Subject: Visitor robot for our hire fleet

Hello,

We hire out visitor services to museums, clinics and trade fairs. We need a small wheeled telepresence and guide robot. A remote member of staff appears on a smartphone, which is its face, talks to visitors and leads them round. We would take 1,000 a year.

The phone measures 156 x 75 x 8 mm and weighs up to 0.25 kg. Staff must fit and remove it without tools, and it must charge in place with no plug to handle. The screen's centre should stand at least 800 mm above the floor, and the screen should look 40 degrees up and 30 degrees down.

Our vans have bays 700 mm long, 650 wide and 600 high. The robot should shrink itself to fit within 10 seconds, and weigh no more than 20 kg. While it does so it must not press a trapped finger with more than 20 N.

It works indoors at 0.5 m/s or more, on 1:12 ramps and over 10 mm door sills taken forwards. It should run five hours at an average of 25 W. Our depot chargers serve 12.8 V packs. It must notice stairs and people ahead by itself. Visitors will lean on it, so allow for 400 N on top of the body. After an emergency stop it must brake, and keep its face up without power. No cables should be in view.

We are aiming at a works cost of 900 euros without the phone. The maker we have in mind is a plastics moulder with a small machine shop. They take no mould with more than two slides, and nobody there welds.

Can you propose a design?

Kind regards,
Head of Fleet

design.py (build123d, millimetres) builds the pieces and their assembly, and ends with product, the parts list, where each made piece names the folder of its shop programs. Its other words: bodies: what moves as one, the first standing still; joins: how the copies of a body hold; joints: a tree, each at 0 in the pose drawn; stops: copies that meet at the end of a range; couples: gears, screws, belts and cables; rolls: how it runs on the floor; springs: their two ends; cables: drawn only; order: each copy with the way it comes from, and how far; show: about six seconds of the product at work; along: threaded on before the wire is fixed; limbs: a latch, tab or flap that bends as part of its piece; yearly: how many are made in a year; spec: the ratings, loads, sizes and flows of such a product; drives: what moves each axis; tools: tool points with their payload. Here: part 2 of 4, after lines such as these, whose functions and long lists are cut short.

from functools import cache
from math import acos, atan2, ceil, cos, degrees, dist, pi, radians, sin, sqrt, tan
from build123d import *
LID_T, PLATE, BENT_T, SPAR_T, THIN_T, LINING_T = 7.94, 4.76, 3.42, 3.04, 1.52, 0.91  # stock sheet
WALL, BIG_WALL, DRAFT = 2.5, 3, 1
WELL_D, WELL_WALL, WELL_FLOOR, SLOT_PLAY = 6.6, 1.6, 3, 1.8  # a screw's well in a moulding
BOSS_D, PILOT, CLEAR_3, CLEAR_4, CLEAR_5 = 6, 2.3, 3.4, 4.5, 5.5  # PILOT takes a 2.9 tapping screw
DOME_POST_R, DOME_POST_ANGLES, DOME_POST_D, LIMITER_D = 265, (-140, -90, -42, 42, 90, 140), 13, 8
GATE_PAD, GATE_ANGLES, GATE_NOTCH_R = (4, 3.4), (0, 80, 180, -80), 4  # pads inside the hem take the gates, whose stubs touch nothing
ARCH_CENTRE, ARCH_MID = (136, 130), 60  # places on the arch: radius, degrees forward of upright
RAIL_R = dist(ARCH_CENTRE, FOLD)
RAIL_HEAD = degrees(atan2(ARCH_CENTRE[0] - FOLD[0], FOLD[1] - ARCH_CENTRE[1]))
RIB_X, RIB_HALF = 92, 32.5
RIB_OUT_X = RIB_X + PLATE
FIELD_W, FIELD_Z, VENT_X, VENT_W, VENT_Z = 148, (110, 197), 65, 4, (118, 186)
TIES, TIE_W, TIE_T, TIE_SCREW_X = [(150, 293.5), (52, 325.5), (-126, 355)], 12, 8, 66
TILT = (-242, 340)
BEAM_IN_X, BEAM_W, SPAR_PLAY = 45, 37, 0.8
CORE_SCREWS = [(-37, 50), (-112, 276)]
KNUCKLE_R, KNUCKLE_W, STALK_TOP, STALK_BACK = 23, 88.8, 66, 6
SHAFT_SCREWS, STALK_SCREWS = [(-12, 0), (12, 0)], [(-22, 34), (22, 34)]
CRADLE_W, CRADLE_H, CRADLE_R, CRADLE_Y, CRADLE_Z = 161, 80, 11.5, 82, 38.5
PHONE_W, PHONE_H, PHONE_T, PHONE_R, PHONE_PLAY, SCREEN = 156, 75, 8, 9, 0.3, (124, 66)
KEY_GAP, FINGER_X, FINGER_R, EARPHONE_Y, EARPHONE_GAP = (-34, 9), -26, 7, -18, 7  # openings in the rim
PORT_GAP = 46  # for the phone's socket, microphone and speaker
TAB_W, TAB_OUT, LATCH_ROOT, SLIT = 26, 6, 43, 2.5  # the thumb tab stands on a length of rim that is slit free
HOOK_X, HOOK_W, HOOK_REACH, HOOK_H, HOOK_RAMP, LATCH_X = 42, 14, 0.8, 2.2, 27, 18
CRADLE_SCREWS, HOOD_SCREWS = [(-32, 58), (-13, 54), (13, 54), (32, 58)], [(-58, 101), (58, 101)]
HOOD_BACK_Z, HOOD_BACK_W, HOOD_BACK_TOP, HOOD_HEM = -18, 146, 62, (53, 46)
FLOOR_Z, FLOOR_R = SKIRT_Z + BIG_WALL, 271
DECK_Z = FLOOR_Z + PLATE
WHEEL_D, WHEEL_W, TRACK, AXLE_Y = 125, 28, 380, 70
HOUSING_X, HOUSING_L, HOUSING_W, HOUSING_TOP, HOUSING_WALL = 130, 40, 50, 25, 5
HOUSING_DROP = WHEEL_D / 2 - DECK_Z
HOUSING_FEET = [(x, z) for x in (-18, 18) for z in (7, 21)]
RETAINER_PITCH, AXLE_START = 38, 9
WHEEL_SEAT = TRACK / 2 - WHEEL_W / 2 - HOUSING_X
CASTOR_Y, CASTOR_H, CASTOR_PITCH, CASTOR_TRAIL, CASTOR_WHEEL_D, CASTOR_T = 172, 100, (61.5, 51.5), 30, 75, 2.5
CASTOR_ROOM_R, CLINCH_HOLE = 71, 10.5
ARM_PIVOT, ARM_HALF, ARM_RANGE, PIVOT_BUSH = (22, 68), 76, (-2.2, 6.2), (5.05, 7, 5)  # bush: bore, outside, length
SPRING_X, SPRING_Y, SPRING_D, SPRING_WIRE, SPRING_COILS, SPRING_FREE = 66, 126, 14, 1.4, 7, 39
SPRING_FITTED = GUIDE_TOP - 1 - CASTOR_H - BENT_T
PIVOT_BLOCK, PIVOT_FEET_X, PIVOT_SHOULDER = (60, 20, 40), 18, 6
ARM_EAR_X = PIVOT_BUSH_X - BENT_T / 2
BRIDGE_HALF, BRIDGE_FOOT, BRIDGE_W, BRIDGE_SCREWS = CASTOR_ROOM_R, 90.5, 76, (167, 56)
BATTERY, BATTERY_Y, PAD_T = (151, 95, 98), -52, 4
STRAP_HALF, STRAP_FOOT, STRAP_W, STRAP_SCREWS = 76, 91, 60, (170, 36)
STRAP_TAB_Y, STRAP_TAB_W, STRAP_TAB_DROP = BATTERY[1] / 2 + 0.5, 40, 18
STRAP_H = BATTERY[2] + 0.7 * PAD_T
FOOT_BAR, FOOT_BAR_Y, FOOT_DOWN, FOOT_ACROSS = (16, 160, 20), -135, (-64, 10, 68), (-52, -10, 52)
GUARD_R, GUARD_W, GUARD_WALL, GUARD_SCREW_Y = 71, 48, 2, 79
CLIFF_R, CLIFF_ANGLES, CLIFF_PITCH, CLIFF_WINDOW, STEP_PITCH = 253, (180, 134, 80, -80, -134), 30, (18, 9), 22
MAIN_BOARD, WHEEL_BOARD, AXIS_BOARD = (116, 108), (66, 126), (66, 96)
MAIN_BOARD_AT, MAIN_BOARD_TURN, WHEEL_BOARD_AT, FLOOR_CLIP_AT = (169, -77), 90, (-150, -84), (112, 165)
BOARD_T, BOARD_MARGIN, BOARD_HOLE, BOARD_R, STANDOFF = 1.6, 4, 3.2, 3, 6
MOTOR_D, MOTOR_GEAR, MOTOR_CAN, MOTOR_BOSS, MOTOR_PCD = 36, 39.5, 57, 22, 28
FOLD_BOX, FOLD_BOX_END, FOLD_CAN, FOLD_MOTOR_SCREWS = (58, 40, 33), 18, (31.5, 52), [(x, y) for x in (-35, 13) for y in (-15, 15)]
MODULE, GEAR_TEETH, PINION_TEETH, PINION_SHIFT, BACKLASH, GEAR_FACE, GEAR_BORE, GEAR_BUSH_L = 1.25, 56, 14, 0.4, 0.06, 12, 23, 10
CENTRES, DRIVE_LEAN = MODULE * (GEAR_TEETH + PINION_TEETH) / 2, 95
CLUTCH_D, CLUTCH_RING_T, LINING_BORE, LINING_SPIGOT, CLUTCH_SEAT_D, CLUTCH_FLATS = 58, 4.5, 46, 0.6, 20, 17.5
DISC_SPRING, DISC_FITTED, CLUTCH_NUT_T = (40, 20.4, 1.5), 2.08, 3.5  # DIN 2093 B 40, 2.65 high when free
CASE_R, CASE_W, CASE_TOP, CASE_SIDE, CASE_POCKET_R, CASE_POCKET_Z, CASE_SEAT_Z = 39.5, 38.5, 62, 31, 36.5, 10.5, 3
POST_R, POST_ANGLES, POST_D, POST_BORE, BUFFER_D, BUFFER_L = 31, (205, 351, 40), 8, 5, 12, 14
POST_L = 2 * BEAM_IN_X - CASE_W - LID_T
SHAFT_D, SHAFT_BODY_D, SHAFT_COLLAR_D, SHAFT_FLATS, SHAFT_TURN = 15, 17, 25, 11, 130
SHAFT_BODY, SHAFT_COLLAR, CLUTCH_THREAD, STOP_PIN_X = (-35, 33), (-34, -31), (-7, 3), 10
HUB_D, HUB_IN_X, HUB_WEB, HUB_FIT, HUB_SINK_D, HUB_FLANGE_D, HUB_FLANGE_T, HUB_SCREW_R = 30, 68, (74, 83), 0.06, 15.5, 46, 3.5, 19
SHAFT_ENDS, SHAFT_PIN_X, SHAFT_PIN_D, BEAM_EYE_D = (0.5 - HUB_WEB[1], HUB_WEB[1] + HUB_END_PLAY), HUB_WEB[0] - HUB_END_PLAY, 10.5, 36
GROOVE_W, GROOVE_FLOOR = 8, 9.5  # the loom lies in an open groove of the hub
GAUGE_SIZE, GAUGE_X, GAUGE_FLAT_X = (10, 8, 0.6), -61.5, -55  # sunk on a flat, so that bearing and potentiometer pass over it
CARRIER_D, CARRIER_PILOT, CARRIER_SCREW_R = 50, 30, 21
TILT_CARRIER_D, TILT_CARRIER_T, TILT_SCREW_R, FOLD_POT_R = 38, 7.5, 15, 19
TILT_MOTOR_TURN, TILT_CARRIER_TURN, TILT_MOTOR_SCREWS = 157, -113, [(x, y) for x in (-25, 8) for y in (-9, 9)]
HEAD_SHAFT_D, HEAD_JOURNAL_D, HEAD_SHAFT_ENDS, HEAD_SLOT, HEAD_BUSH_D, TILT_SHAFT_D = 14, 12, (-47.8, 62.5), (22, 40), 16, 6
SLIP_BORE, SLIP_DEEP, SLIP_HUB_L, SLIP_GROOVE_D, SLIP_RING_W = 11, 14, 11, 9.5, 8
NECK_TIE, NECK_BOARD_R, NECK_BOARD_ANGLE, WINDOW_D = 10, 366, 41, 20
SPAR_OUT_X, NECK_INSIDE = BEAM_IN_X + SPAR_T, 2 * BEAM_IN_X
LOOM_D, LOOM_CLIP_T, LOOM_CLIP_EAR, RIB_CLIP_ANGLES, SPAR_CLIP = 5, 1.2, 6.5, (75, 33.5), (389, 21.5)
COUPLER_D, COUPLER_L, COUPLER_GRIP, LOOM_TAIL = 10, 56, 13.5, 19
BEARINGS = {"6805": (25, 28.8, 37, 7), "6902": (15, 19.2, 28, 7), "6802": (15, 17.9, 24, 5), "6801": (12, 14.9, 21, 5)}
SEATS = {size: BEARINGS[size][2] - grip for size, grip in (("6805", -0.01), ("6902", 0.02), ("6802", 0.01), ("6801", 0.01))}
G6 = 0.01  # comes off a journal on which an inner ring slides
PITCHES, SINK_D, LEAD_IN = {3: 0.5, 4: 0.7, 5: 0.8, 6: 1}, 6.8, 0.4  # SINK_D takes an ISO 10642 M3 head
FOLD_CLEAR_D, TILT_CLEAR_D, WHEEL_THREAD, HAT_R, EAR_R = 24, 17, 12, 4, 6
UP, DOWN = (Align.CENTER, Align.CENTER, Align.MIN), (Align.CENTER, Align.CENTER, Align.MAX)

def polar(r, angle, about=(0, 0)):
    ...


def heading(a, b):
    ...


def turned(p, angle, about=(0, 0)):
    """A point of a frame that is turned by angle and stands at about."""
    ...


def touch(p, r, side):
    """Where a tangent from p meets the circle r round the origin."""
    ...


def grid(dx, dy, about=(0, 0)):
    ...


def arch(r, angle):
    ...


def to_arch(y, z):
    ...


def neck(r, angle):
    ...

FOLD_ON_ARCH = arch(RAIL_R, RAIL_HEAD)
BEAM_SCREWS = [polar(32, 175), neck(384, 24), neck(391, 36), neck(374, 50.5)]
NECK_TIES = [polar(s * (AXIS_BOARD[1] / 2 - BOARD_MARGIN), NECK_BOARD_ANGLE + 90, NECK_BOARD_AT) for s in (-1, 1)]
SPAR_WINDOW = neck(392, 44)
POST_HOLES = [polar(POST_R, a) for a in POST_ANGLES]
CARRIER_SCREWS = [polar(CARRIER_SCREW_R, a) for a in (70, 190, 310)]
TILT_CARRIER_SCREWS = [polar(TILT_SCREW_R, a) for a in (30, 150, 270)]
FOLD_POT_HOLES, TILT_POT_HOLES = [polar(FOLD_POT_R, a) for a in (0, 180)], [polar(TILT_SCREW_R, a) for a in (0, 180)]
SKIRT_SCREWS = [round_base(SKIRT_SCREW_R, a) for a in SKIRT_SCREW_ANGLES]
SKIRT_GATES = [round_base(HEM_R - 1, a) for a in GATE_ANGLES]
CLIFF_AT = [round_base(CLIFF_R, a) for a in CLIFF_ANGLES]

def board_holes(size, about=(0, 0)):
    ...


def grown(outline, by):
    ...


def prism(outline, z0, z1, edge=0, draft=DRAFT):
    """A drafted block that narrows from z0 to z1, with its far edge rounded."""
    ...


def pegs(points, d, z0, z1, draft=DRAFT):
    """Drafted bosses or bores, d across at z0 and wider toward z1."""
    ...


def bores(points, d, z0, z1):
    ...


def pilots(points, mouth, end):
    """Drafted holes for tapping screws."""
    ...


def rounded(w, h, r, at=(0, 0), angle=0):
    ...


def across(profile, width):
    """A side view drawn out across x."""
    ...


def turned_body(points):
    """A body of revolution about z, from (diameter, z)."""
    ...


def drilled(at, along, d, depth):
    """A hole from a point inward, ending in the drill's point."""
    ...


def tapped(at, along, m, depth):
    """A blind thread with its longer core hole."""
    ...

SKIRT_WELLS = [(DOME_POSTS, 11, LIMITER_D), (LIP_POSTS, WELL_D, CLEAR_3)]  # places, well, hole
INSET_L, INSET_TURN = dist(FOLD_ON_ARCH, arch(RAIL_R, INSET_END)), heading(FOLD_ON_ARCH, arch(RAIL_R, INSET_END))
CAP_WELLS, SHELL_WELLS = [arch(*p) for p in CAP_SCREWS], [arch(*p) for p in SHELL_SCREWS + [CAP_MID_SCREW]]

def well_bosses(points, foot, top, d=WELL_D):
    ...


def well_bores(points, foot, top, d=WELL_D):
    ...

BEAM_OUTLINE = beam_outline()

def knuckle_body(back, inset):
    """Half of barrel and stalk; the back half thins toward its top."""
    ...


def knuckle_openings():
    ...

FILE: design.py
def make_knuckle_front():
    with BuildPart() as room:
        add(knuckle_body(False, WALL))
        add(pegs(SHAFT_SCREWS, BOSS_D + 1, 0.5, KNUCKLE_R), mode=Mode.SUBTRACT)
        add(pegs(STALK_SCREWS, BOSS_D, 0, KNUCKLE_R), mode=Mode.SUBTRACT)
        add(pegs(CRADLE_SCREWS, BOSS_D, KNUCKLE_R - 11, KNUCKLE_R), mode=Mode.SUBTRACT)
    with BuildPart() as half:
        add(knuckle_body(False, 0))
        add(room.part, mode=Mode.SUBTRACT)
        add(knuckle_openings(), mode=Mode.SUBTRACT)
        add(pilots(SHAFT_SCREWS + STALK_SCREWS, 0, KNUCKLE_R - WALL), mode=Mode.SUBTRACT)
        add(pilots(CRADLE_SCREWS, KNUCKLE_R - 11, KNUCKLE_R), mode=Mode.SUBTRACT)
    return half.part


def knuckle_wells():
    return [well_bores(SHAFT_SCREWS, HEAD_SHAFT_D / 2, KNUCKLE_R), well_bores(STALK_SCREWS, 0, KNUCKLE_R)]


def make_knuckle_back():
    with BuildPart() as room:
        add(knuckle_body(True, WALL))
        add(well_bosses(SHAFT_SCREWS, 5.8, KNUCKLE_R), mode=Mode.SUBTRACT)
        add(well_bosses(STALK_SCREWS, 0, KNUCKLE_R), mode=Mode.SUBTRACT)
    with BuildPart() as half:
        add(knuckle_body(True, 0))
        add(room.part, mode=Mode.SUBTRACT)
        add(knuckle_openings(), mode=Mode.SUBTRACT)
        add(knuckle_wells(), mode=Mode.SUBTRACT)
        add(bores(SHAFT_SCREWS + STALK_SCREWS, CLEAR_3, 0, 11), mode=Mode.SUBTRACT)
    return half.part


CRADLE_FLOOR, CRADLE_RIM, CRADLE_FOOT = CRADLE_Z + WALL, CRADLE_Z + WALL + PHONE_T, CRADLE_Y - CRADLE_H / 2
POCKET_FOOT, HOOD_SEAT, HOOK_Z = CRADLE_Y - PHONE_H / 2 - PHONE_PLAY, CRADLE_Z - WELL_FLOOR, CRADLE_RIM + 0.15
HOOKS = [(-HOOK_X, 1), (HOOK_X, 1), (LATCH_X, -1)]  # the phone is tucked under the upper two, and swung in past the latch


def cradle_skin():
    tab_x = KEY_GAP[1] + TAB_W / 2
    with BuildPart() as skin:
        add(prism(rounded(CRADLE_W, CRADLE_H, CRADLE_R, (0, CRADLE_Y)), CRADLE_Z, CRADLE_RIM))
        add(prism(rounded(TAB_W, 2 * TAB_OUT, 2, (tab_x, CRADLE_FOOT)), CRADLE_Z, CRADLE_FLOOR))  # thumb tab
        add(prism(rounded(TAB_W - 4, 1.8, 0.6, (tab_x, CRADLE_FOOT - TAB_OUT + 1.2)), CRADLE_FLOOR, CRADLE_FLOOR + 3))
    return skin.part


def cradle_pocket():
    """The phone's room, and the gaps in the rim for its keys and sockets."""
    rooms = [rounded(PHONE_W + 2 * PHONE_PLAY, PHONE_H + 2 * PHONE_PLAY, PHONE_R + PHONE_PLAY, (0, CRADLE_Y)),
             rounded(KEY_GAP[1] - KEY_GAP[0], 8, 0, (sum(KEY_GAP) / 2, CRADLE_FOOT)),
             rounded(8, PORT_GAP, 0, (CRADLE_W / 2, CRADLE_Y)), rounded(8, EARPHONE_GAP, 0, (-CRADLE_W / 2, CRADLE_Y + EARPHONE_Y))]
    return [prism(room, CRADLE_FLOOR, CRADLE_RIM, draft=-DRAFT) for room in rooms]  # the earphone's hole is open to the rim


def cradle_hooks():
    """Each stands on the rim, with a ramp in front and a square face behind."""
    wall, back = PHONE_PLAY + PHONE_T * tan(radians(DRAFT)), (CRADLE_H - PHONE_H) / 2 - 0.3
    section = [(back, CRADLE_RIM), (back - 0.1, HOOK_Z + HOOK_H), ((HOOK_H - 0.3) * tan(radians(HOOK_RAMP)) - HOOK_REACH, HOOK_Z + HOOK_H),
               (-HOOK_REACH, HOOK_Z + 0.3), (-HOOK_REACH, HOOK_Z), (wall, HOOK_Z), (wall, CRADLE_RIM)]
    with BuildPart() as hooks:
        for x, side in HOOKS:
            with BuildSketch(Plane.YZ.offset(x)):
                Polygon(*[(CRADLE_Y + side * (PHONE_H / 2 + out), z) for out, z in section][::side], align=None)
            extrude(amount=HOOK_W / 2, both=True)
    return hooks.part


def cradle_wells():
    return [well_bores(CRADLE_SCREWS, KNUCKLE_R, CRADLE_FLOOR), well_bores(HOOD_SCREWS, HOOD_SEAT - 0.5, CRADLE_FLOOR)]


def hook_windows():
    """Under each hook, for the steel that forms it; they lean where steel shuts on steel."""
    levels = ((CRADLE_Z, HOOK_W + 2.6, 3.6, 1.2), (HOOK_Z, HOOK_W + 1.4, 2.8, 0.9))  # height, size, set in from the phone's edge
    with BuildPart() as windows:
        for x, side in HOOKS:
            loft([Pos(0, 0, z) * rounded(w, h, 0, (x, CRADLE_Y + side * (PHONE_H / 2 - inward))) for z, w, h, inward in levels])
    return windows.part


def make_cradle():
    with BuildPart() as cradle:
        add(cradle_skin())
        add(cradle_pocket(), mode=Mode.SUBTRACT)
        add(cradle_hooks())
        add(hook_windows(), mode=Mode.SUBTRACT)
        with BuildSketch(Plane.XY.offset(CRADLE_Z)):
            with Locations(((KEY_GAP[1] - SLIT + LATCH_ROOT) / 2, POCKET_FOOT + SLIT / 2)):  # frees the latch
                SlotOverall(LATCH_ROOT - KEY_GAP[1] + SLIT, SLIT)
            with Locations((KEY_GAP[1] - SLIT / 2, POCKET_FOOT + SLIT / 2)):
                Rectangle(SLIT, 5, align=(Align.CENTER, Align.MAX))
            with Locations((FINGER_X, CRADLE_FOOT + 1)):  # a fingertip lifts the phone here
                Circle(FINGER_R)
        extrude(amount=WALL, mode=Mode.SUBTRACT)
        add(well_bosses(CRADLE_SCREWS, KNUCKLE_R, CRADLE_Z + 1))
        add(well_bosses(HOOD_SCREWS, HOOD_SEAT - 0.5, CRADLE_Z + 1))
        add(cradle_wells(), mode=Mode.SUBTRACT)
        add(bores(CRADLE_SCREWS + HOOD_SCREWS, CLEAR_3, KNUCKLE_R, CRADLE_Z), mode=Mode.SUBTRACT)
    return cradle.part


def hood_hem():
    """The sloping plane at which the hood ends below, open for the stalk."""
    return Plane(origin=(0, HOOD_HEM[0], CRADLE_Z), z_dir=(0, CRADLE_Z - HOOD_BACK_Z, HOOD_HEM[1] - HOOD_HEM[0]))


def hood_body(inset):
    top, fall = CRADLE_Y + CRADLE_H / 2, CRADLE_Z - HOOD_BACK_Z
    sections = []
    for z in (CRADLE_Z, HOOD_BACK_Z + inset):
        share = (CRADLE_Z - z) / fall
        width, high = CRADLE_W + share * (HOOD_BACK_W - CRADLE_W) - 2 * inset, top + share * (HOOD_BACK_TOP - top) - 1.5 * inset
        sections.append(Pos(0, 0, z) * rounded(width, high, CRADLE_R - inset, (0, high / 2)))
    with BuildPart() as body:
        loft(sections, ruled=True)
    return body.part


def make_head_hood():
    with BuildPart() as room:
        add(hood_body(WALL))
        add(pegs(HOOD_SCREWS, BOSS_D, HOOD_SEAT - 0.5, 5), mode=Mode.SUBTRACT)
    with BuildPart() as hood:
        add(hood_body(0))
        add(room.part, mode=Mode.SUBTRACT)
        split(bisect_by=hood_hem())
        add(pilots(HOOD_SCREWS, HOOD_SEAT - 0.5, 22.5), mode=Mode.SUBTRACT)
    return hood.part


# ================================================================ frame
FOOT_BAR_X = RIB_X + PLATE + FOOT_BAR[0] / 2
HOUSING_SCREWS = [(side * (HOUSING_X + z), AXLE_Y + y) for side in (1, -1) for y, z in HOUSING_FEET]
FOOT_SCREWS = [(side * FOOT_BAR_X, FOOT_BAR_Y + y) for side in (1, -1) for y in FOOT_DOWN]
PIVOT_FEET = [(side * PIVOT_FEET_X, ARM_PIVOT[0]) for side in (1, -1)]
GUIDES = [(side * SPRING_X, SPRING_Y) for side in (1, -1)]
BRIDGE_FEET, STRAP_FEET = grid(*BRIDGE_SCREWS, (0, -CASTOR_Y)), grid(*STRAP_SCREWS, (0, BATTERY_Y))
BOARD_FEET = [turned(p, MAIN_BOARD_TURN, MAIN_BOARD_AT) for p in board_holes(MAIN_BOARD)] + board_holes(WHEEL_BOARD, WHEEL_BOARD_AT)
CLIFF_SCREWS = [polar(side * CLIFF_PITCH / 2, angle, at) for at, angle in zip(CLIFF_AT, CLIFF_ANGLES) for side in (-1, 1)]
GUARD_FEET = grid(TRACK, 2 * GUARD_SCREW_Y, (0, AXLE_Y))
FLOOR_TAPS = {3: BOARD_FEET + CLIFF_SCREWS + [FLOOR_CLIP_AT], 4: SKIRT_SCREWS + BRIDGE_FEET + STRAP_FEET + GUARD_FEET, 5: GUIDES}


def pierce(holes, thickness):
    """Through holes in a plate, by their diameter."""
    return [bores(points, d, 0, thickness) for d, points in holes.items()]


def make_floor_plate():
    with BuildPart() as plate:
        with BuildSketch():
            Circle(FLOOR_R)
            for points, d, _ in SKIRT_WELLS:  # a notch under each well of the skirt
                for at in points:
                    with Locations(polar(d / 2, heading((0, 0), at), at)):
                        SlotCenterToCenter(d, d + 2, rotation=heading((0, 0), at), mode=Mode.SUBTRACT)
            with Locations(*SKIRT_GATES):
                Circle(GATE_NOTCH_R, mode=Mode.SUBTRACT)
            with Locations((TRACK / 2, AXLE_Y), (-TRACK / 2, AXLE_Y)):
                RectangleRounded(WHEEL_W + 10, WHEEL_D - 3, 5, mode=Mode.SUBTRACT)
            with GridLocations(0, 2 * CASTOR_Y, 1, 2):
                Circle(CASTOR_ROOM_R, mode=Mode.SUBTRACT)
            add([rounded(*CLIFF_WINDOW, 2.5, at, angle) for at, angle in zip(CLIFF_AT, CLIFF_ANGLES)], mode=Mode.SUBTRACT)
        extrude(amount=PLATE)
        add(pierce({CLEAR_5: HOUSING_SCREWS + FOOT_SCREWS + PIVOT_FEET}, PLATE), mode=Mode.SUBTRACT)
        add(pierce(FLOOR_TAPS, PLATE), mode=Mode.SUBTRACT)
    return plate.part


RIB_SCREW_Z = DECK_Z + FOOT_BAR[2] / 2
LOOM_CLIP_REACH, WIDE_CLIP_REACH = LOOM_CLIP_EAR + LOOM_D / 2, LOOM_CLIP_EAR + COUPLER_D / 2
RIB_CLIPS, LOOM_IN_HUB = [arch(RAIL_R + LOOM_CLIP_REACH, angle) for angle in RIB_CLIP_ANGLES], GROOVE_FLOOR + LOOM_D / 2 + 0.2
COUPLER_CLIP = turned((LOOM_TAIL + COUPLER_L - COUPLER_GRIP, WIDE_CLIP_REACH), INSET_TURN, polar(LOOM_IN_HUB, SHAFT_TURN - ARCH_MID, FOLD_ON_ARCH))
HUB_SCREWS = [polar(HUB_SCREW_R, a) for a in (45, 135, 225, 315)]
RIB_TAPS = {3: CAP_WELLS + SHELL_WELLS[:-1] + RIB_CLIPS + [COUPLER_CLIP], 4: [turned(p, SHAFT_TURN - ARCH_MID, FOLD_ON_ARCH) for p in HUB_SCREWS]}
RIB_DRILLS = {CLEAR_3: SHELL_WELLS[-1:], CLEAR_4: TIES}


def make_rail_rib():
    outer, inner = RAIL_R + RIB_HALF, RAIL_R - RIB_HALF
    foot = [to_arch(y, z) for y, z in ((-222, 70), (-222, DECK_Z + 0.5), (-55, DECK_Z + 0.5), (-55, 60))]
    with BuildPart() as rib:
        with BuildSketch() as flat:
            with BuildLine():
                ThreePointArc(arch(outer, RAIL_HEAD), arch(outer, 45), arch(outer, 91))
                Polyline(arch(outer, 91), *foot, arch(inner, 96))
                ThreePointArc(arch(inner, 96), arch(inner, 45), arch(inner, RAIL_HEAD))
                ThreePointArc(arch(inner, RAIL_HEAD), polar(RIB_HALF, RAIL_HEAD - ARCH_MID, FOLD_ON_ARCH), arch(outer, RAIL_HEAD))
            make_face()
            for corner in (*foot, arch(inner, 96)):
                fillet(flat.vertices().sort_by_distance((*corner, 0))[0], 3)
            with Locations(FOLD_ON_ARCH):
                Circle(HUB_D / 2 + 0.15, mode=Mode.SUBTRACT)
            with Locations(*[arch(RAIL_R + 5, angle) for angle in (20, 29, 38, 47, 56, 65)]):
                Circle(14, mode=Mode.SUBTRACT)
            with Locations(*[to_arch(FOOT_BAR_Y + y, RIB_SCREW_Z) for y in FOOT_ACROSS]):
                Circle(CLEAR_5 / 2, mode=Mode.SUBTRACT)
        extrude(amount=PLATE, dir=(0, 0, 1))
        add(pierce(RIB_TAPS, PLATE) + pierce(RIB_DRILLS, PLATE), mode=Mode.SUBTRACT)
    return rib.part


BLIND = {3: 8, 4: 9, 5: 9, 6: 13}  # thread depth of blind holes


def end_holes(length, z=0):
    return [((side * length / 2, 0, z), (-side, 0, 0)) for side in (1, -1)]


def make_foot_bar():
    with BuildPart() as bar:
        Box(*FOOT_BAR, align=UP)
        add([tapped((0, y, 0), (0, 0, 1), 5, BLIND[5]) for y in FOOT_DOWN], mode=Mode.SUBTRACT)
        with Locations(*[(0, y, FOOT_BAR[2] / 2) for y in FOOT_ACROSS]):
            Cylinder(2.5, FOOT_BAR[0], rotation=(0, 90, 0), mode=Mode.SUBTRACT)
    return bar.part


STEP_SCREW_X = [side * VENT_X + end * STEP_PITCH / 2 for side in (1, -1) for end in (1, -1)]  # the lowest tie carries the step sensors


def make_cross_tie():
    with BuildPart() as tie:
        Box(2 * RIB_X, TIE_W, TIE_T)
        with Locations(*[(x, 0, 0) for x in STEP_SCREW_X]):
            Cylinder(1.5, TIE_W, rotation=(90, 0, 0), mode=Mode.SUBTRACT)
        add([tapped(at, way, 4, BLIND[4]) for at, way in end_holes(2 * RIB_X)], mode=Mode.SUBTRACT)
        with GridLocations(2 * TIE_SCREW_X, 0, 2, 1):
            Hole(CLEAR_3 / 2)
    return tie.part


def make_pivot_block():
    with BuildPart() as block:
        Box(*PIVOT_BLOCK, align=UP)
        add([tapped(at, way, 4, BLIND[4]) for at, way in end_holes(PIVOT_BLOCK[0], ARM_PIVOT[1] - DECK_Z)], mode=Mode.SUBTRACT)
        add([tapped((x, 0, 0), (0, 0, 1), 5, BLIND[5]) for x, _ in PIVOT_FEET], mode=Mode.SUBTRACT)
    return block.part


def hat(half, foot, high, t, width):
    """A hat section standing on its feet, half wide and high inside, bent at a radius of t."""
    with BuildPart() as part:
        with BuildSketch(Plane.XZ) as section:
            Polygon((foot, 0), (foot, t), (half + t, t), (half + t, high + t), (0, high + t), (0, high), (half, high), (half, 0), align=None)
            for corner, r in (((half + t, t), t), ((half + t, high + t), 2 * t), ((half, high), t), ((half, 0), 2 * t)):
                fillet(section.vertices().sort_by_distance((*corner, 0))[0], r)
            mirror(about=Plane.YZ)
        extrude(amount=width / 2, both=True)
        extrude(rounded(2 * foot, width, HAT_R), amount=high + t, mode=Mode.INTERSECT)
    return part.part


CASTOR_HOLES = grid(*CASTOR_PITCH)
BRIDGE_H = CASTOR_H - DECK_Z


def make_castor_bridge():
    with BuildPart() as bridge:
        add(hat(BRIDGE_HALF, BRIDGE_FOOT, BRIDGE_H, BENT_T, BRIDGE_W))
        add(pierce({CLINCH_HOLE: CASTOR_HOLES, CLEAR_4: grid(*BRIDGE_SCREWS)}, CASTOR_H), mode=Mode.SUBTRACT)
    return bridge.part


def make_battery_strap():
    with BuildPart() as strap:
        with BuildSketch(Plane.YZ):  # two tabs hold the battery fore and aft
            with Locations((0, STRAP_H / 2)):
                RectangleRounded(2 * (STRAP_TAB_Y + THIN_T), STRAP_H + 2 * THIN_T, 2 * THIN_T)
                RectangleRounded(2 * STRAP_TAB_Y, STRAP_H, THIN_T, mode=Mode.SUBTRACT)
        extrude(amount=STRAP_TAB_W / 2, both=True)
        split(bisect_by=Plane.XY.offset(STRAP_H - STRAP_TAB_DROP))
        add(hat(STRAP_HALF, STRAP_FOOT, STRAP_H, THIN_T, STRAP_W))
        add(pierce({CLEAR_4: grid(*STRAP_SCREWS)}, THIN_T), mode=Mode.SUBTRACT)
    return strap.part


def make_battery_pad():
    with BuildPart() as pad:
        extrude(rounded(BATTERY[0] - 11, STRAP_W - 4, 4), amount=PAD_T)
    return pad.part


ARM_REACH, EAR_W, EAR_DROP, EAR_HOLE = CASTOR_Y - ARM_PIVOT[0], 28, CASTOR_H - ARM_PIVOT[1], PIVOT_BUSH[1]
EAR_LONG = EAR_DROP + 10


def arm_flat():
    """The level part of the castor arm, about the castor's swivel axis."""
    waist, tail, seat = ARM_EAR_X - BENT_T, ARM_REACH + EAR_W / 2, CASTOR_Y - SPRING_Y
    half = [(42, -BRIDGE_W / 2), (ARM_HALF, seat - 14), (ARM_HALF, seat + 12), (waist, seat + 50), (waist, tail)]
    with BuildSketch() as flat:
        Polygon(*half, *[(-x, y) for x, y in half[::-1]], align=None)
        fillet(flat.vertices().filter_by_position(Axis.Y, -BRIDGE_W, ARM_REACH), 6)
        with Locations(*CASTOR_HOLES):
            Circle(CLINCH_HOLE / 2, mode=Mode.SUBTRACT)
        with Locations((-SPRING_X, seat - 1.5), (SPRING_X, seat - 1.5)):
            SlotOverall(13, 6.5, rotation=90, mode=Mode.SUBTRACT)
    return flat.sketch


def make_castor_arm():
    with BuildPart() as ears:
        with BuildSketch(Plane.XZ.offset(-ARM_REACH)):
            with Locations((0, -EAR_LONG)):
                RectangleRounded(2 * (ARM_EAR_X + BENT_T), 2 * (EAR_LONG + BENT_T), 2 * BENT_T)
                RectangleRounded(2 * ARM_EAR_X, 2 * EAR_LONG, BENT_T, mode=Mode.SUBTRACT)
        extrude(amount=EAR_W / 2, both=True)
        with BuildSketch(Plane.YZ):
            with Locations((ARM_REACH, 0)):
                RectangleRounded(EAR_W, 2 * EAR_LONG, EAR_R)
            with Locations((ARM_REACH, -EAR_DROP)):
                Circle(EAR_HOLE / 2, mode=Mode.SUBTRACT)
        extrude(amount=50, both=True, mode=Mode.INTERSECT)
    with BuildPart() as arm:
        extrude(arm_flat(), amount=BENT_T)
        add(ears.part)
    return arm.part


def make_castor_spring():
    with BuildPart() as spring:
        Cylinder(SPRING_D / 2, SPRING_FITTED, align=UP)
        Hole(SPRING_D / 2 - SPRING_WIRE)
    return spring.part


def guard_body(inset):
    """A drum over the tyre, standing on the floor plate."""
    r = GUARD_R - inset
    foot = (r + 2, -HOUSING_DROP)
    flank = touch(foot, r, 1)
    with BuildSketch() as side:
        with BuildLine():
            ThreePointArc(flank, (0, r), (-flank[0], flank[1]))
            Polyline((-flank[0], flank[1]), (-foot[0], foot[1]), foot, flank)
        make_face()
    with BuildPart() as body:
        with Locations((0, 0, HOUSING_DROP)):
            add(across(side.sketch, GUARD_W + 2))
        add(prism(rounded(GUARD_W - 2 * inset, 3 * GUARD_R, 0), 0, 2 * GUARD_R), mode=Mode.INTERSECT)
        fillet([edge for edge in body.edges() if edge.center().Z > 1], 4 - inset)
    return body.part


def guard_notch():
    """For the axle housing."""
    return prism(rounded(12, HOUSING_W + 8, 0, (-GUARD_W / 2, 0)), 0, HOUSING_DROP + HOUSING_TOP + 1, draft=3)


def make_wheel_guard():
    feet = [(0, side * GUARD_SCREW_Y) for side in (1, -1)]
    with BuildPart() as guard:
        add(guard_body(0))
        add(prism(rounded(GUARD_W / 2, 2 * GUARD_SCREW_Y + 14, 5), 0, WALL))
        add([guard_body(GUARD_WALL), guard_notch()], mode=Mode.SUBTRACT)
        add(bores(feet, CLEAR_4 + 0.5, 0, WALL), mode=Mode.SUBTRACT)
    return guard.part


def board(size):
    with BuildPart() as bare:
        extrude(rounded(*size, BOARD_R), amount=BOARD_T)
        add(bores(board_holes(size), BOARD_HOLE, 0, BOARD_T), mode=Mode.SUBTRACT)
    return bare.part


def make_main_board():
    return board(MAIN_BOARD)


def make_wheel_board():
    return board(WHEEL_BOARD)


def make_axis_board():
    return board(AXIS_BOARD)


# ================================================================ wheel drive: z out along the axle, y up
MOTOR_SCREWS = [polar(MOTOR_PCD / 2, a) for a in (45, 135, 225, 315)]
RETAINER_SCREWS = grid(RETAINER_PITCH, RETAINER_PITCH)
AXLE_BEARINGS = (HOUSING_L - 20, HOUSING_L - 7)
HOUSING_ROOM_D, AXLE_END, AXLE_SEAT_D = 34.4, WHEEL_SEAT + WHEEL_W - 0.5, 12
AXLE_KEY_Z, AXLE_KEY = WHEEL_SEAT + WHEEL_W / 2, (20, 4, 2.5)  # DIN 6885 key: length, width, depth in the shaft
AXLE_PROFILE = [(15, AXLE_START), (16, AXLE_START + 0.5), (16, 18), (24, 18), (25, 18.5), (25, AXLE_BEARINGS[0] + 7), (28, AXLE_BEARINGS[0] + 7),
                (28, AXLE_BEARINGS[1]), (25, AXLE_BEARINGS[1]), (25, WHEEL_SEAT - 0.5), (24, WHEEL_SEAT), (AXLE_SEAT_D - 0.03, WHEEL_SEAT),
                (AXLE_SEAT_D - 0.03, AXLE_END - 0.5), (AXLE_SEAT_D - 1, AXLE_END)]
# The gearmotor's flatted shaft drives the axle by a D-bore, whose play a side is more than the H7 register lets the motor stray.
COUPLING_D, COUPLING_FLAT, COUPLING_DEEP, COUPLING_PLAY, REGISTER_D = 8, 7, 12, 0.04, MOTOR_BOSS + 0.01
COUPLING_PILOT_AT, CHIP_ROOM = ((COUPLING_FLAT - COUPLING_D) / 2, 0, AXLE_START), 4


def chamfered_bore(d, z0, z1):
    """A seat from its floor z0 to its mouth z1, with a lead-in."""
    way = 1 if z1 > z0 else -1
    return turned_body([(0, z0), (d, z0), (d, z1 - way * LEAD_IN), (d + 2 * LEAD_IN, z1), (0, z1)])


def keyseat(radius, z, key):
    length, width, deep = key
    with BuildPart() as seat:
        with BuildSketch(Plane.YZ.offset(radius - deep)):
            with Locations((0, z)):
                SlotOverall(length, width, rotation=90)
        extrude(amount=deep + 1)
    return seat.part


def radial(d, z, r0, r1, angle=0):
    """A cross hole at height z, from radius r0 to r1."""
    with BuildPart() as hole:
        with Locations(Plane(origin=(*polar(r0, angle), z), z_dir=(*polar(1, angle), 0))):
            Cylinder(d / 2, r1 - r0, align=UP)
    return hole.part


def make_axle_housing():
    with BuildPart() as housing:
        with Locations((0, -HOUSING_DROP, 0)):
            Box(HOUSING_W, HOUSING_DROP + HOUSING_TOP, HOUSING_L, align=(Align.CENTER, Align.MIN, Align.MIN))
        add(chamfered_bore(SEATS["6805"], AXLE_BEARINGS[0], HOUSING_L), mode=Mode.SUBTRACT)
        add(bores([(0, 0)], HOUSING_ROOM_D, HOUSING_WALL, HOUSING_L), mode=Mode.SUBTRACT)
        add(bores(MOTOR_SCREWS, 3.2, 0, HOUSING_WALL), mode=Mode.SUBTRACT)
        add([tapped((*p, HOUSING_L), (0, 0, -1), 3, BLIND[3]) for p in RETAINER_SCREWS], mode=Mode.SUBTRACT)
        add([tapped((x, -HOUSING_DROP, z), (0, 1, 0), 5, BLIND[5]) for x, z in HOUSING_FEET], mode=Mode.SUBTRACT)
        add(chamfered_bore(REGISTER_D, HOUSING_WALL, 0), mode=Mode.SUBTRACT)
    return housing.part


def make_axle():
    with BuildPart() as axle:
        add(turned_body([(0, AXLE_START), *AXLE_PROFILE, (0, AXLE_END)]))
        add(drilled(COUPLING_PILOT_AT, (0, 0, 1), COUPLING_FLAT, COUPLING_DEEP + CHIP_ROOM), mode=Mode.SUBTRACT)
        add(d_hole(COUPLING_D, COUPLING_FLAT, AXLE_START + COUPLING_DEEP, AXLE_START, COUPLING_PLAY), mode=Mode.SUBTRACT)
        add(tapped((0, 0, AXLE_END), (0, 0, -1), 5, WHEEL_THREAD), mode=Mode.SUBTRACT)
        add(keyseat(AXLE_SEAT_D / 2, AXLE_KEY_Z, AXLE_KEY), mode=Mode.SUBTRACT)
    return axle.part

def make_bearing_retainer():
    with BuildPart() as retainer:
        extrude(rounded(HOUSING_W - 2, HOUSING_W - 2, 5), amount=THIN_T)
        add(pierce({33: [(0, 0)], CLEAR_3: RETAINER_SCREWS}, THIN_T), mode=Mode.SUBTRACT)
    return retainer.part


# ================================================================ fold drive
# A self-locking worm gearmotor on the case's lid turns a pinion, which walks the neck round a gear on the fixed shaft.
# Case and lid are drawn with the pinion on +x.
PINION_AT, PINION_ROOM_D, PINION_CLEAR_D, PINION_FLOAT = (CENTRES, 0), 26, 20, 0.2
PINION_SEAT_Z, LID_SEAT = CASE_POCKET_Z - BEARINGS["6802"][3], BEARINGS["6802"][3] + PINION_FLOAT
CASE_POSTS = [turned(p, -DRIVE_LEAN) for p in POST_HOLES]
LID_SCREWS = [(x, side * y) for x, y in ((34, 29), (56, 25.5)) for side in (1, -1)]
LID_DOWELS, DOWEL_D, DOWEL_DEEP, DOWEL_FIT = [(45, 27.5), (45, -27.5)], 4, 7, 0.02
LID_MOTOR_HOLES, LID_HOLE_D, LID_SINK = [(CENTRES - x, y) for x, y in FOLD_MOTOR_SCREWS], DISC_SPRING[0] + 2, (8.5, 3)
STOP_PIN_D, STOP_PIN_HOLE = 6.01, 5.98  # ISO 8734 pin, 6 m6
TIP_ROOMS, TIP_ROOM_D, TIP_ROOM_DEEP = [turned(p, -DRIVE_LEAN) for p in BEAM_SCREWS[:1] + FOLD_POT_HOLES], 4.5, 1.5  # for screws in the spar


def case_outline():
    corner = (CASE_TOP, CASE_SIDE)
    flank = touch(corner, CASE_R, 1)
    with BuildSketch() as outline:
        with BuildLine():
            Polyline((flank[0], -flank[1]), (CASE_TOP, -CASE_SIDE), corner, flank)
            ThreePointArc(flank, (-CASE_R, 0), (flank[0], -flank[1]))
        make_face()
        fillet(outline.vertices().group_by(Axis.X)[-1], 5)
    return outline.sketch


def make_gear_case():
    with BuildPart() as case:
        extrude(case_outline(), amount=CASE_W, dir=(0, 0, 1))
        add([bores([(0, 0)], 2 * CASE_POCKET_R, CASE_POCKET_Z, CASE_W), bores([PINION_AT], PINION_ROOM_D, CASE_POCKET_Z, CASE_W)], mode=Mode.SUBTRACT)
        add(chamfered_bore(SEATS["6902"], CASE_SEAT_Z, CASE_POCKET_Z), mode=Mode.SUBTRACT)
        with Locations(PINION_AT):
            add(chamfered_bore(SEATS["6802"], PINION_SEAT_Z, CASE_POCKET_Z), mode=Mode.SUBTRACT)
        add(pierce({FOLD_CLEAR_D: [(0, 0)], PINION_CLEAR_D: [PINION_AT], 4: CASE_POSTS}, CASE_POCKET_Z), mode=Mode.SUBTRACT)
        add([tapped((*p, CASE_W), (0, 0, -1), 4, BLIND[4]) for p in LID_SCREWS], mode=Mode.SUBTRACT)
        add([drilled((*p, CASE_W), (0, 0, -1), DOWEL_D - DOWEL_FIT, DOWEL_DEEP + 1) for p in LID_DOWELS], mode=Mode.SUBTRACT)
        add([drilled((*p, 0), (0, 0, 1), TIP_ROOM_D, TIP_ROOM_DEEP) for p in TIP_ROOMS], mode=Mode.SUBTRACT)
    return case.part


def make_case_lid():
    with BuildPart() as lid:
        with BuildSketch() as flat:
            add(case_outline())
            add(rounded(FOLD_BOX[0], FOLD_BOX[1] + 2, 5, (CENTRES - FOLD_BOX_END + FOLD_BOX[0] / 2 + 1, 0)))  # under the gearmotor
            fillet(flat.vertices().filter_by_position(Axis.X, CASE_TOP - 0.1, CASE_TOP + 0.1).sort_by(Axis.Y)[1:3], 3)
        extrude(amount=LID_T, dir=(0, 0, 1))
        add(pierce({LID_HOLE_D: [(0, 0)], PINION_CLEAR_D: [PINION_AT], CLEAR_4: LID_SCREWS + LID_MOTOR_HOLES, DOWEL_D + DOWEL_FIT: LID_DOWELS, 4: CASE_POSTS},
                   LID_T), mode=Mode.SUBTRACT)
        add(bores(LID_MOTOR_HOLES, LID_SINK[0], 0, LID_SINK[1]), mode=Mode.SUBTRACT)
        with Locations(PINION_AT):
            add(chamfered_bore(SEATS["6802"], LID_SEAT, 0), mode=Mode.SUBTRACT)
    return lid.part


def countersinks(points, z, way):
    """For ISO 10642 M3 heads, in the face at z."""
    with BuildPart() as sinks:
        with Locations(*[(x, y, z) for x, y in points]):
            Cone(SINK_D / 2, 1.5, SINK_D / 2 - 1.5, align=UP, rotation=(0 if way > 0 else 180, 0, 0))
    return sinks.part


def tip_diameter(teeth, shift):
    return MODULE * (teeth + 2 + 2 * shift)


def gear_outline(teeth, shift):
    """Involute teeth of 20 degrees, one of them on +x."""
    # each flank is one arc through three points of its involute
    pressure, pitch_r = radians(20), MODULE * teeth / 2
    base, tip = pitch_r * cos(pressure), tip_diameter(teeth, shift) / 2
    root, thick = tip - 2.25 * MODULE, MODULE * (pi / 2 + 2 * shift * tan(pressure)) - BACKLASH

    def flank(r, at, side):
        roll = acos(min(base / r, 1))
        return polar(r, at + side * degrees(thick / pitch_r / 2 + tan(pressure) - pressure - tan(roll) + roll))

    foot = max(root, base)
    radii = (foot, (foot + tip) / 2, tip)
    with BuildSketch() as outline:
        with BuildLine():
            for at in (360 / teeth * k for k in range(teeth)):
                for side in (-1, 1):
                    ThreePointArc(*[flank(r, at, side) for r in radii])
                    if root < base:
                        Line(flank(root, at, side), flank(base, at, side))
                Line(flank(tip, at, -1), flank(tip, at, 1))
                RadiusArc(flank(root, at, 1), flank(root, at + 360 / teeth, -1), -root)
        make_face()
    return outline.sketch


D_PLAY, D_LEAD_IN = 0.02, 0.8  # a side; across


def d_hole(d, across_flat, z0, z1, play=D_PLAY):
    """Takes a motor's flatted shaft, which comes in at z1."""
    pilot, mouth = 2 * across_flat - d, d + D_LEAD_IN
    neck_z = z1 + (mouth - pilot) / 2 * (1 if z0 > z1 else -1)
    with BuildPart() as hole:
        add(bores([(0, 0)], d + 2 * play, z0, z1))
        split(bisect_by=Plane.YZ.offset(pilot / 2 + play), keep=Keep.BOTTOM)
        add(turned_body([(0, neck_z), (pilot, neck_z), (mouth, z1), (0, z1)]))
    return hole.part


def stepped(d, body_d, ends, body, chamfer_size=0.5):
    """The two ends of a shaft, each a journal with a chamfer and a shoulder."""
    return [[(d - 2 * chamfer_size, end), (d - G6, end + way * chamfer_size), (d - G6, shoulder), (body_d, shoulder)][::way]
            for end, shoulder, way in zip(ends, body, (1, -1))]


PINION_BODY, PINION_TIP_D, PINION_RELIEF = (CASE_POCKET_Z, CASE_W + PINION_FLOAT / 2), tip_diameter(PINION_TEETH, PINION_SHIFT), (9, 22)
PINION_ENDS, PINION_TEETH_Z = (PINION_SEAT_Z + 0.5, CASE_W + 4.5), (CASE_POCKET_Z + 0.7, CASE_W - 0.7)
PINION_FOOT, PINION_HEAD = stepped(BEARINGS["6802"][0], 17, PINION_ENDS, PINION_BODY)
PINION_PROFILE = [*PINION_FOOT, (17, PINION_TEETH_Z[0]), *[(PINION_TIP_D, z) for z in PINION_TEETH_Z], (17, PINION_TEETH_Z[1]), *PINION_HEAD]


def make_pinion():
    low, high = PINION_ENDS
    with BuildPart() as pinion:
        add(turned_body([(0, low), *PINION_PROFILE, (0, high)]))
        extrude(gear_outline(PINION_TEETH, PINION_SHIFT), amount=high, dir=(0, 0, 1), mode=Mode.INTERSECT)
        add(drilled((0, 0, low), (0, 0, 1), *PINION_RELIEF), mode=Mode.SUBTRACT)
        add(d_hole(COUPLING_D, COUPLING_FLAT, low, high), mode=Mode.SUBTRACT)
    return pinion.part


def make_fold_gear():
    with BuildPart() as gear:
        extrude(gear_outline(GEAR_TEETH, -PINION_SHIFT), amount=GEAR_FACE, dir=(0, 0, 1))
        add(chamfered_bore(GEAR_BORE, 0, GEAR_FACE), mode=Mode.SUBTRACT)
    return gear.part


# The gear runs between two greased bronze linings and two rings on the shaft's flats. A disc spring presses them with about 1950 N:
# its nut is set on a torque arm until the gear slips at 12 N m, and is then locked. The level neck asks 6.5 N m.
CLUTCH_SOCKET = (CLUTCH_SEAT_D + 0.05, CLUTCH_FLATS + 0.05)
CLUTCH_RING_PROFILE = [(CLUTCH_D, 0), (CLUTCH_D, CLUTCH_RING_T), (LINING_BORE - 0.3, CLUTCH_RING_T), (LINING_BORE - 0.3, CLUTCH_RING_T + LINING_SPIGOT)]


def make_clutch_ring():
    high = CLUTCH_RING_T + LINING_SPIGOT
    with BuildPart() as ring:
        add(turned_body([(0, 0), *CLUTCH_RING_PROFILE, (0, high)]))
        Box(*CLUTCH_SOCKET, high, align=UP, mode=Mode.SUBTRACT)
    return ring.part


def make_clutch_lining():
    with BuildPart() as lining:
        Cylinder(CLUTCH_D / 2, LINING_T, align=UP)
        Hole(LINING_BORE / 2)
    return lining.part


SHAFT_RIGHT, SHAFT_LEFT = stepped(SHAFT_D, SHAFT_BODY_D, (SHAFT_ENDS[0], SHAFT_PIN_X), SHAFT_BODY)
FOLD_SHAFT_PROFILE = [*SHAFT_RIGHT, (SHAFT_BODY_D, SHAFT_COLLAR[0]), *[(SHAFT_COLLAR_D, z) for z in SHAFT_COLLAR], (CLUTCH_SEAT_D, SHAFT_COLLAR[1]),
                      (CLUTCH_SEAT_D, CLUTCH_THREAD[1] - 0.7), (CLUTCH_SEAT_D - 1.4, CLUTCH_THREAD[1]), (SHAFT_BODY_D, CLUTCH_THREAD[1]), *SHAFT_LEFT,
                      (SHAFT_PIN_D, SHAFT_PIN_X), (SHAFT_PIN_D, SHAFT_ENDS[1] - 0.5), (SHAFT_PIN_D - 1, SHAFT_ENDS[1])]


def make_fold_shaft():
    low, high = SHAFT_ENDS
    with BuildPart() as shaft:
        add(turned_body([(0, low), *FOLD_SHAFT_PROFILE, (0, high)]))
        add([tapped((0, 0, low), (0, 0, 1), 5, BLIND[5]), tapped((0, 0, high), (0, 0, -1), 5, BLIND[5])], mode=Mode.SUBTRACT)
        add(radial(STOP_PIN_HOLE, STOP_PIN_X, -10, 10), mode=Mode.SUBTRACT)
        with Locations(*[(0, y * (SHAFT_FLATS / 2 + 5), -HUB_WEB[0]) for y in (-1, 1)]):
            Box(20, 10, 20, align=DOWN, mode=Mode.SUBTRACT)
        with Locations((SHAFT_FLATS / 2 + 5, 0, GAUGE_FLAT_X)):
            Box(10, 20, 40, align=DOWN, mode=Mode.SUBTRACT)
        with Locations(*[(0, y * (CLUTCH_FLATS / 2 + 5), SHAFT_COLLAR[1]) for y in (-1, 1)]):
            Box(20, 10, CLUTCH_THREAD[1] - SHAFT_COLLAR[1], align=UP, mode=Mode.SUBTRACT)
    return shaft.part


HUB_OUT_X, HUB_SOCKET = RIB_OUT_X + HUB_FLANGE_T, (SHAFT_D + HUB_FIT, SHAFT_FLATS + HUB_FIT)
HUB_PROFILE = [(HUB_D - 1.6, HUB_IN_X), (HUB_D, HUB_IN_X + 0.8), (HUB_D, RIB_OUT_X), (HUB_FLANGE_D, RIB_OUT_X), (HUB_FLANGE_D, HUB_OUT_X)]


def make_pivot_hub():
    bore, flats = HUB_SOCKET
    with BuildPart() as hub:
        add(turned_body([(0, HUB_IN_X), *HUB_PROFILE, (0, HUB_OUT_X)]))
        add([chamfered_bore(bore, HUB_WEB[0], HUB_IN_X), bores([(0, 0)], HUB_SINK_D, HUB_WEB[1], HUB_OUT_X)], mode=Mode.SUBTRACT)
        with BuildSketch(Plane.XY.offset(HUB_WEB[0])):
            Circle(bore / 2)
            Rectangle(2 * bore, flats, mode=Mode.INTERSECT)
        extrude(amount=HUB_WEB[1] - HUB_WEB[0], mode=Mode.SUBTRACT)
        with Locations((GROOVE_FLOOR, 0, 0)):
            Box(HUB_D, GROOVE_W, HUB_OUT_X, align=(Align.MIN, Align.CENTER, Align.MIN), mode=Mode.SUBTRACT)
        add(bores(HUB_SCREWS, CLEAR_4, RIB_OUT_X, HUB_OUT_X), mode=Mode.SUBTRACT)
    return hub.part


# The left bearing's outer ring slides in an H7 seat, and a wave washer behind it takes up the scatter of case, lid and posts: 40 N, and 20 N more a mm.
CARRIER_T, CARRIER_SPIGOT, CARRIER_CLEAR_D = BEAM_IN_X - SHAFT_BODY[1], 2.5, 22
WAVE_WASHER, WAVE_FITTED, SHIM = (23, 27.6, 0.3), 1.4, (20, 27.9, 0.5)  # bore, outside, thickness
CARRIER_SEAT = (BEARINGS["6902"][2] + 0.01, BEARINGS["6902"][3] + SHIM[2] + WAVE_FITTED)


def make_fold_carrier():
    with BuildPart() as carrier:
        add(turned_body([(0, 0), (CARRIER_D, 0), (CARRIER_D, CARRIER_T), (CARRIER_PILOT, CARRIER_T), (CARRIER_PILOT, CARRIER_T + CARRIER_SPIGOT - 0.5),
                         (CARRIER_PILOT - 1, CARRIER_T + CARRIER_SPIGOT), (0, CARRIER_T + CARRIER_SPIGOT)]))
        add(chamfered_bore(*CARRIER_SEAT, 0), mode=Mode.SUBTRACT)
        add(pierce({CARRIER_CLEAR_D: [(0, 0)], 4: CARRIER_SCREWS}, CARRIER_T + CARRIER_SPIGOT), mode=Mode.SUBTRACT)
    return carrier.part


def make_case_post():
    with BuildPart() as post:
        Cylinder(POST_D / 2, POST_L, align=UP)
        Hole(POST_BORE / 2)
    return post.part


# ================================================================ neck frame and tilt drive
TILT_MOTOR_HOLES = [turned(p, TILT_MOTOR_TURN, TILT) for p in TILT_MOTOR_SCREWS]
TILT_CARRIER_HOLES = [turned(p, TILT_CARRIER_TURN, TILT) for p in TILT_CARRIER_SCREWS]
RIGHT_SPAR_TAPS, LEFT_SPAR_TAPS = {3: BEAM_SCREWS + FOLD_POT_HOLES + [neck(*SPAR_CLIP)]}, {3: BEAM_SCREWS + [neck(*SPAR_CLIP)]}


def spar(holes, taps, sunk, face):
    """The beam's inner wall, which carries the neck."""
    with BuildPart() as plate:
        extrude(grown(BEAM_OUTLINE, -WALL - SPAR_PLAY), amount=SPAR_T, dir=(0, 0, 1))
        add(pierce({CLEAR_4: POST_HOLES + NECK_TIES, WINDOW_D: [SPAR_WINDOW], 3.2: sunk}, SPAR_T), mode=Mode.SUBTRACT)
        add(pierce(holes, SPAR_T) + pierce(taps, SPAR_T), mode=Mode.SUBTRACT)
        add(countersinks(sunk, face, -1 if face else 1), mode=Mode.SUBTRACT)
    return plate.part


def make_right_spar():
    return spar({SHAFT_D + 2: [(0, 0)], HEAD_BUSH_D: [TILT]}, RIGHT_SPAR_TAPS, TILT_MOTOR_HOLES, SPAR_T)


def make_left_spar():
    holes = {CARRIER_PILOT + 0.3: [(0, 0)], TILT_CLEAR_D: [TILT], CLEAR_4: CARRIER_SCREWS, CLEAR_3: CORE_SCREWS}
    return spar(holes, LEFT_SPAR_TAPS, TILT_CARRIER_HOLES, 0)


def make_neck_tie():
    with BuildPart() as tie:
        Box(NECK_INSIDE, NECK_TIE, NECK_TIE)
        add([tapped(at, way, 4, BLIND[4] - 1) for at, way in end_holes(NECK_INSIDE)], mode=Mode.SUBTRACT)
        with GridLocations(AXIS_BOARD[0] - 2 * BOARD_MARGIN, 0, 2, 1):
            Hole(1.5)
    return tie.part


def make_tilt_carrier():
    with BuildPart() as carrier:
        Cylinder(TILT_CARRIER_D / 2, TILT_CARRIER_T, align=UP)
        add(chamfered_bore(SEATS["6801"], BEARINGS["6801"][3], 0), mode=Mode.SUBTRACT)
        add(pierce({TILT_CLEAR_D: [(0, 0)], 3: TILT_CARRIER_SCREWS + TILT_POT_HOLES}, TILT_CARRIER_T), mode=Mode.SUBTRACT)
    return carrier.part


# The head shaft runs in a bush of the right spar and in the 6801, and stands between the gearbox's face and that bearing.
# The motor turns a hub inside it through a tolerance ring, which slips at 1.3 N m: before the gearbox's 2, and well over the head's 0.5.
HEAD_SHAFT_PROFILE = [(HEAD_SHAFT_D - 0.6, HEAD_SHAFT_ENDS[0]), (HEAD_SHAFT_D, HEAD_SHAFT_ENDS[0] + 0.3),
                      *stepped(HEAD_JOURNAL_D, HEAD_SHAFT_D, HEAD_SHAFT_ENDS, (0, SPAR_OUT_X))[1]]
LEAD_SLOT, HEAD_BORE, TILT_SHAFT_FLAT = (HEAD_SLOT[1] - HEAD_SLOT[0], 6.5, HEAD_SHAFT_D / 2), 8, 5.5  # bore and slot pass a two-way JST PH plug
SLIP_HUB_D, SLIP_GROOVE = SLIP_BORE - 0.2, [(SLIP_HUB_L + side * (SLIP_RING_W + 0.2)) / 2 for side in (-1, 1)]


def make_head_shaft():
    low, high = HEAD_SHAFT_ENDS
    with BuildPart() as shaft:
        add(turned_body([(0, low), *HEAD_SHAFT_PROFILE, (0, high)]))
        add(drilled((0, 0, high), (0, 0, -1), HEAD_BORE, high - HEAD_SLOT[0]), mode=Mode.SUBTRACT)
        add(drilled((0, 0, low), (0, 0, 1), SLIP_BORE, SLIP_DEEP), mode=Mode.SUBTRACT)
        add([chamfered_bore(SLIP_BORE, low + 2, low), chamfered_bore(HEAD_BORE, high - 2, high)], mode=Mode.SUBTRACT)
        add(keyseat(HEAD_SHAFT_D / 2, sum(HEAD_SLOT) / 2, LEAD_SLOT), mode=Mode.SUBTRACT)
        add([radial(3, x, -8, 8, 90) for x, _ in SHAFT_SCREWS], mode=Mode.SUBTRACT)
    return shaft.part


def make_slip_hub():
    near, far = SLIP_GROOVE
    with BuildPart() as hub:
        add(turned_body([(0, 0), (SLIP_HUB_D, 0), (SLIP_HUB_D, near), (SLIP_GROOVE_D, near), (SLIP_GROOVE_D, far), (SLIP_HUB_D, far),
                         (SLIP_HUB_D, SLIP_HUB_L), (0, SLIP_HUB_L)]))
        add(d_hole(TILT_SHAFT_D, TILT_SHAFT_FLAT, SLIP_HUB_L, 0), mode=Mode.SUBTRACT)
    return hub.part


# ================================================================ bought parts
HEADS = {"ISO4762": {3: (5.5, 3, 2.5), 4: (7, 4, 3), 5: (8.5, 5, 4)},  # diameter, height, key
         "ISO7380": {3: (5.7, 1.65, 2), 4: (7.6, 2.2, 2.5), 5: (9.5, 2.75, 3), 6: (10.5, 3.3, 4), 8: (14, 4.4, 5)}}


def hexagon(across_flats, z0, z1):
    with BuildPart() as part:
        with BuildSketch(Plane.XY.offset(z0)):
            RegularPolygon(across_flats / 2, 6, major_radius=False)
        extrude(amount=z1 - z0)
    return part.part


@cache
def make_screw(name):
    standard, size = name.split()
    d, length = map(float, size.lstrip("M").split("x"))
    shank = [(0, -length), (0.8 * d, -length), (d, 0.1 * d - length)]
    with BuildPart() as screw:
        if standard == "TAPPING":
            add(turned_body([(0, -length), (0.6, -length), (d, 2.3 - length), (d, 0), (5.5, 0), (5.5, 1.3), (3.6, 2.4), (0, 2.4)]))
            with Locations((0, 0, 2.4)), PolarLocations(0, 2, 0, 180):
                Box(3, 0.7, 2.6, mode=Mode.SUBTRACT)
        elif standard == "ISO10642":
            add(turned_body([*shank, (d, -1.86), (6.72, 0), (0, 0)]))
            add(hexagon(2, -1.3, 0), mode=Mode.SUBTRACT)
        else:
            wide, high, key = HEADS[standard][d]
            crown = [(wide, 0.9 * high), (0.9 * wide, high)] if standard == "ISO4762" else [(wide, 0.2 * high), (0.8 * wide, 0.7 * high), (1.25 * key, high)]
            add(turned_body([*shank, (d, 0), (wide, 0), *crown, (0, high)]))
            add(hexagon(key, 0.4 * high, high), mode=Mode.SUBTRACT)
    return screw.part


@cache
def make_ring(bore, outside, z0, z1):
    """Washers, inserts, buffers and the rings of bearings."""
    with BuildPart() as ring:
        with Locations((0, 0, z0)):
            Cylinder(outside / 2, z1 - z0, align=UP)
            Cylinder(bore / 2, z1 - z0, align=UP, mode=Mode.SUBTRACT)
    return ring.part


def make_inner_ring(size):
    bore, inner, _, width = BEARINGS[size]
    return make_ring(bore, inner, 0, width)


def make_outer_ring(size):
    _, inner, outside, width = BEARINGS[size]
    return make_ring(inner + 0.4, outside, 0, width)


@cache
def make_thin_nut(d, across_flats, high):
    with BuildPart() as nut:
        add(hexagon(across_flats, 0, high))
        add(bores([(0, 0)], d, 0, high), mode=Mode.SUBTRACT)
    return nut.part


CLINCH_H = 5.5


def make_clinch_nut():
    return turned_body([(8, -1.4), (CLINCH_HOLE, -1.4), (CLINCH_HOLE, 0), (12.7, 0), (12.7, CLINCH_H), (8, CLINCH_H)])


LIMITER_HEAD, HEAVY_WASHER_T = 0.8, 2


def make_limiter():
    tight, head = LIMITER_D + 0.08, WELL_FLOOR + LIMITER_HEAD
    return turned_body([(6.6, 0), (tight, 0), (tight, WELL_FLOOR), (10.8, WELL_FLOOR), (10.8, head), (6.6, head)])


def make_standoff(high, stud, deep):
    with BuildPart() as standoff:
        add(hexagon(5.5, 0, high))
        Cylinder(1.5, stud, align=DOWN)
        add(bores([(0, 0)], 3, high - deep, high), mode=Mode.SUBTRACT)
    return standoff.part


LOOM_HIGH, WIDE_HIGH = LOOM_D / 2 + LOOM_CLIP_T, COUPLER_D / 2 + LOOM_CLIP_T


def make_loom_clip(d):
    reach, high = LOOM_CLIP_EAR + d / 2, d / 2 + LOOM_CLIP_T
    with BuildPart() as clip:
        with BuildSketch(Plane.XZ):
            with Locations((-4.5, 0)):
                Rectangle(reach + 4.5, 2 * LOOM_CLIP_T, align=(Align.MIN, Align.MIN))
            with Locations((reach, high)):
                Circle(high)
                Circle(d / 2, mode=Mode.SUBTRACT)
        extrude(amount=5, both=True)
        Cylinder(CLEAR_3 / 2, 2 * LOOM_CLIP_T, align=UP, mode=Mode.SUBTRACT)
    return clip.part


def make_loom_coupler():
    """Plug and socket, screwed together."""
    half = [(0, 0), (LOOM_D + 1.5, 0), (COUPLER_D, 7), (COUPLER_D, 20), (COUPLER_D - 2, 20), (COUPLER_D - 2, 21), (COUPLER_D, 21)]
    return turned_body(half + [(d, COUPLER_L - z) for d, z in half[::-1]])


def make_disc_spring():
    outside, bore, t = DISC_SPRING
    return turned_body([(outside, 0), (outside, t), (bore, DISC_FITTED), (bore, DISC_FITTED - t)])


def make_tolerance_ring():
    with BuildPart() as ring:
        add(make_ring(SLIP_GROOVE_D - 0.04, SLIP_BORE + 0.04, -SLIP_RING_W / 2, SLIP_RING_W / 2))
        Box(SLIP_BORE, 0.8, SLIP_RING_W, align=(Align.MIN, Align.CENTER, Align.CENTER), mode=Mode.SUBTRACT)
    return ring.part


def make_clutch_nut():
    with BuildPart() as nut:
        add(make_ring(CLUTCH_SEAT_D, 27, 0, CLUTCH_NUT_T))
        with PolarLocations(13.5, 4):
            Box(3, 3, CLUTCH_NUT_T, align=UP, mode=Mode.SUBTRACT)
    return nut.part


def make_shoulder_screw():
    with BuildPart() as screw:
        add(turned_body([(0, -8), (4, -8), (4, -2), (3, -2), (3, 0), (5, 0), (5, PIVOT_SHOULDER), (9, PIVOT_SHOULDER), (9, 10), (0, 10)]))
        add(hexagon(2.5, 8, 10), mode=Mode.SUBTRACT)
    return screw.part


def make_pivot_bush():
    bore, outside, long = PIVOT_BUSH
    return make_ring(bore, outside + 0.04, -long / 2, long / 2)


def make_key(size):
    with BuildPart() as key:
        with BuildSketch():
            SlotOverall(size[0], size[1])
        extrude(amount=size[1])
    return key.part


def make_wave_washer():
    bore, outside, t = WAVE_WASHER
    swing = (WAVE_FITTED - t) / 2
    rims = [Edge.make_spline([(*polar(d / 2, a), swing * (1 + cos(radians(3 * a)))) for a in range(0, 360, 10)], periodic=True) for d in (bore, outside)]
    with BuildPart() as washer:
        extrude(Face.make_surface_from_curves(*rims), amount=t, dir=(0, 0, 1))
    return washer.part


def make_torque_gauge():
    with BuildPart() as gauge:
        Box(*GAUGE_SIZE, align=UP)
    return gauge.part


def make_pin(d, long):
    return turned_body([(0, 0), (d - 0.8, 0), (d, 0.4), (d, long - 0.4), (d - 0.8, long), (0, long)])
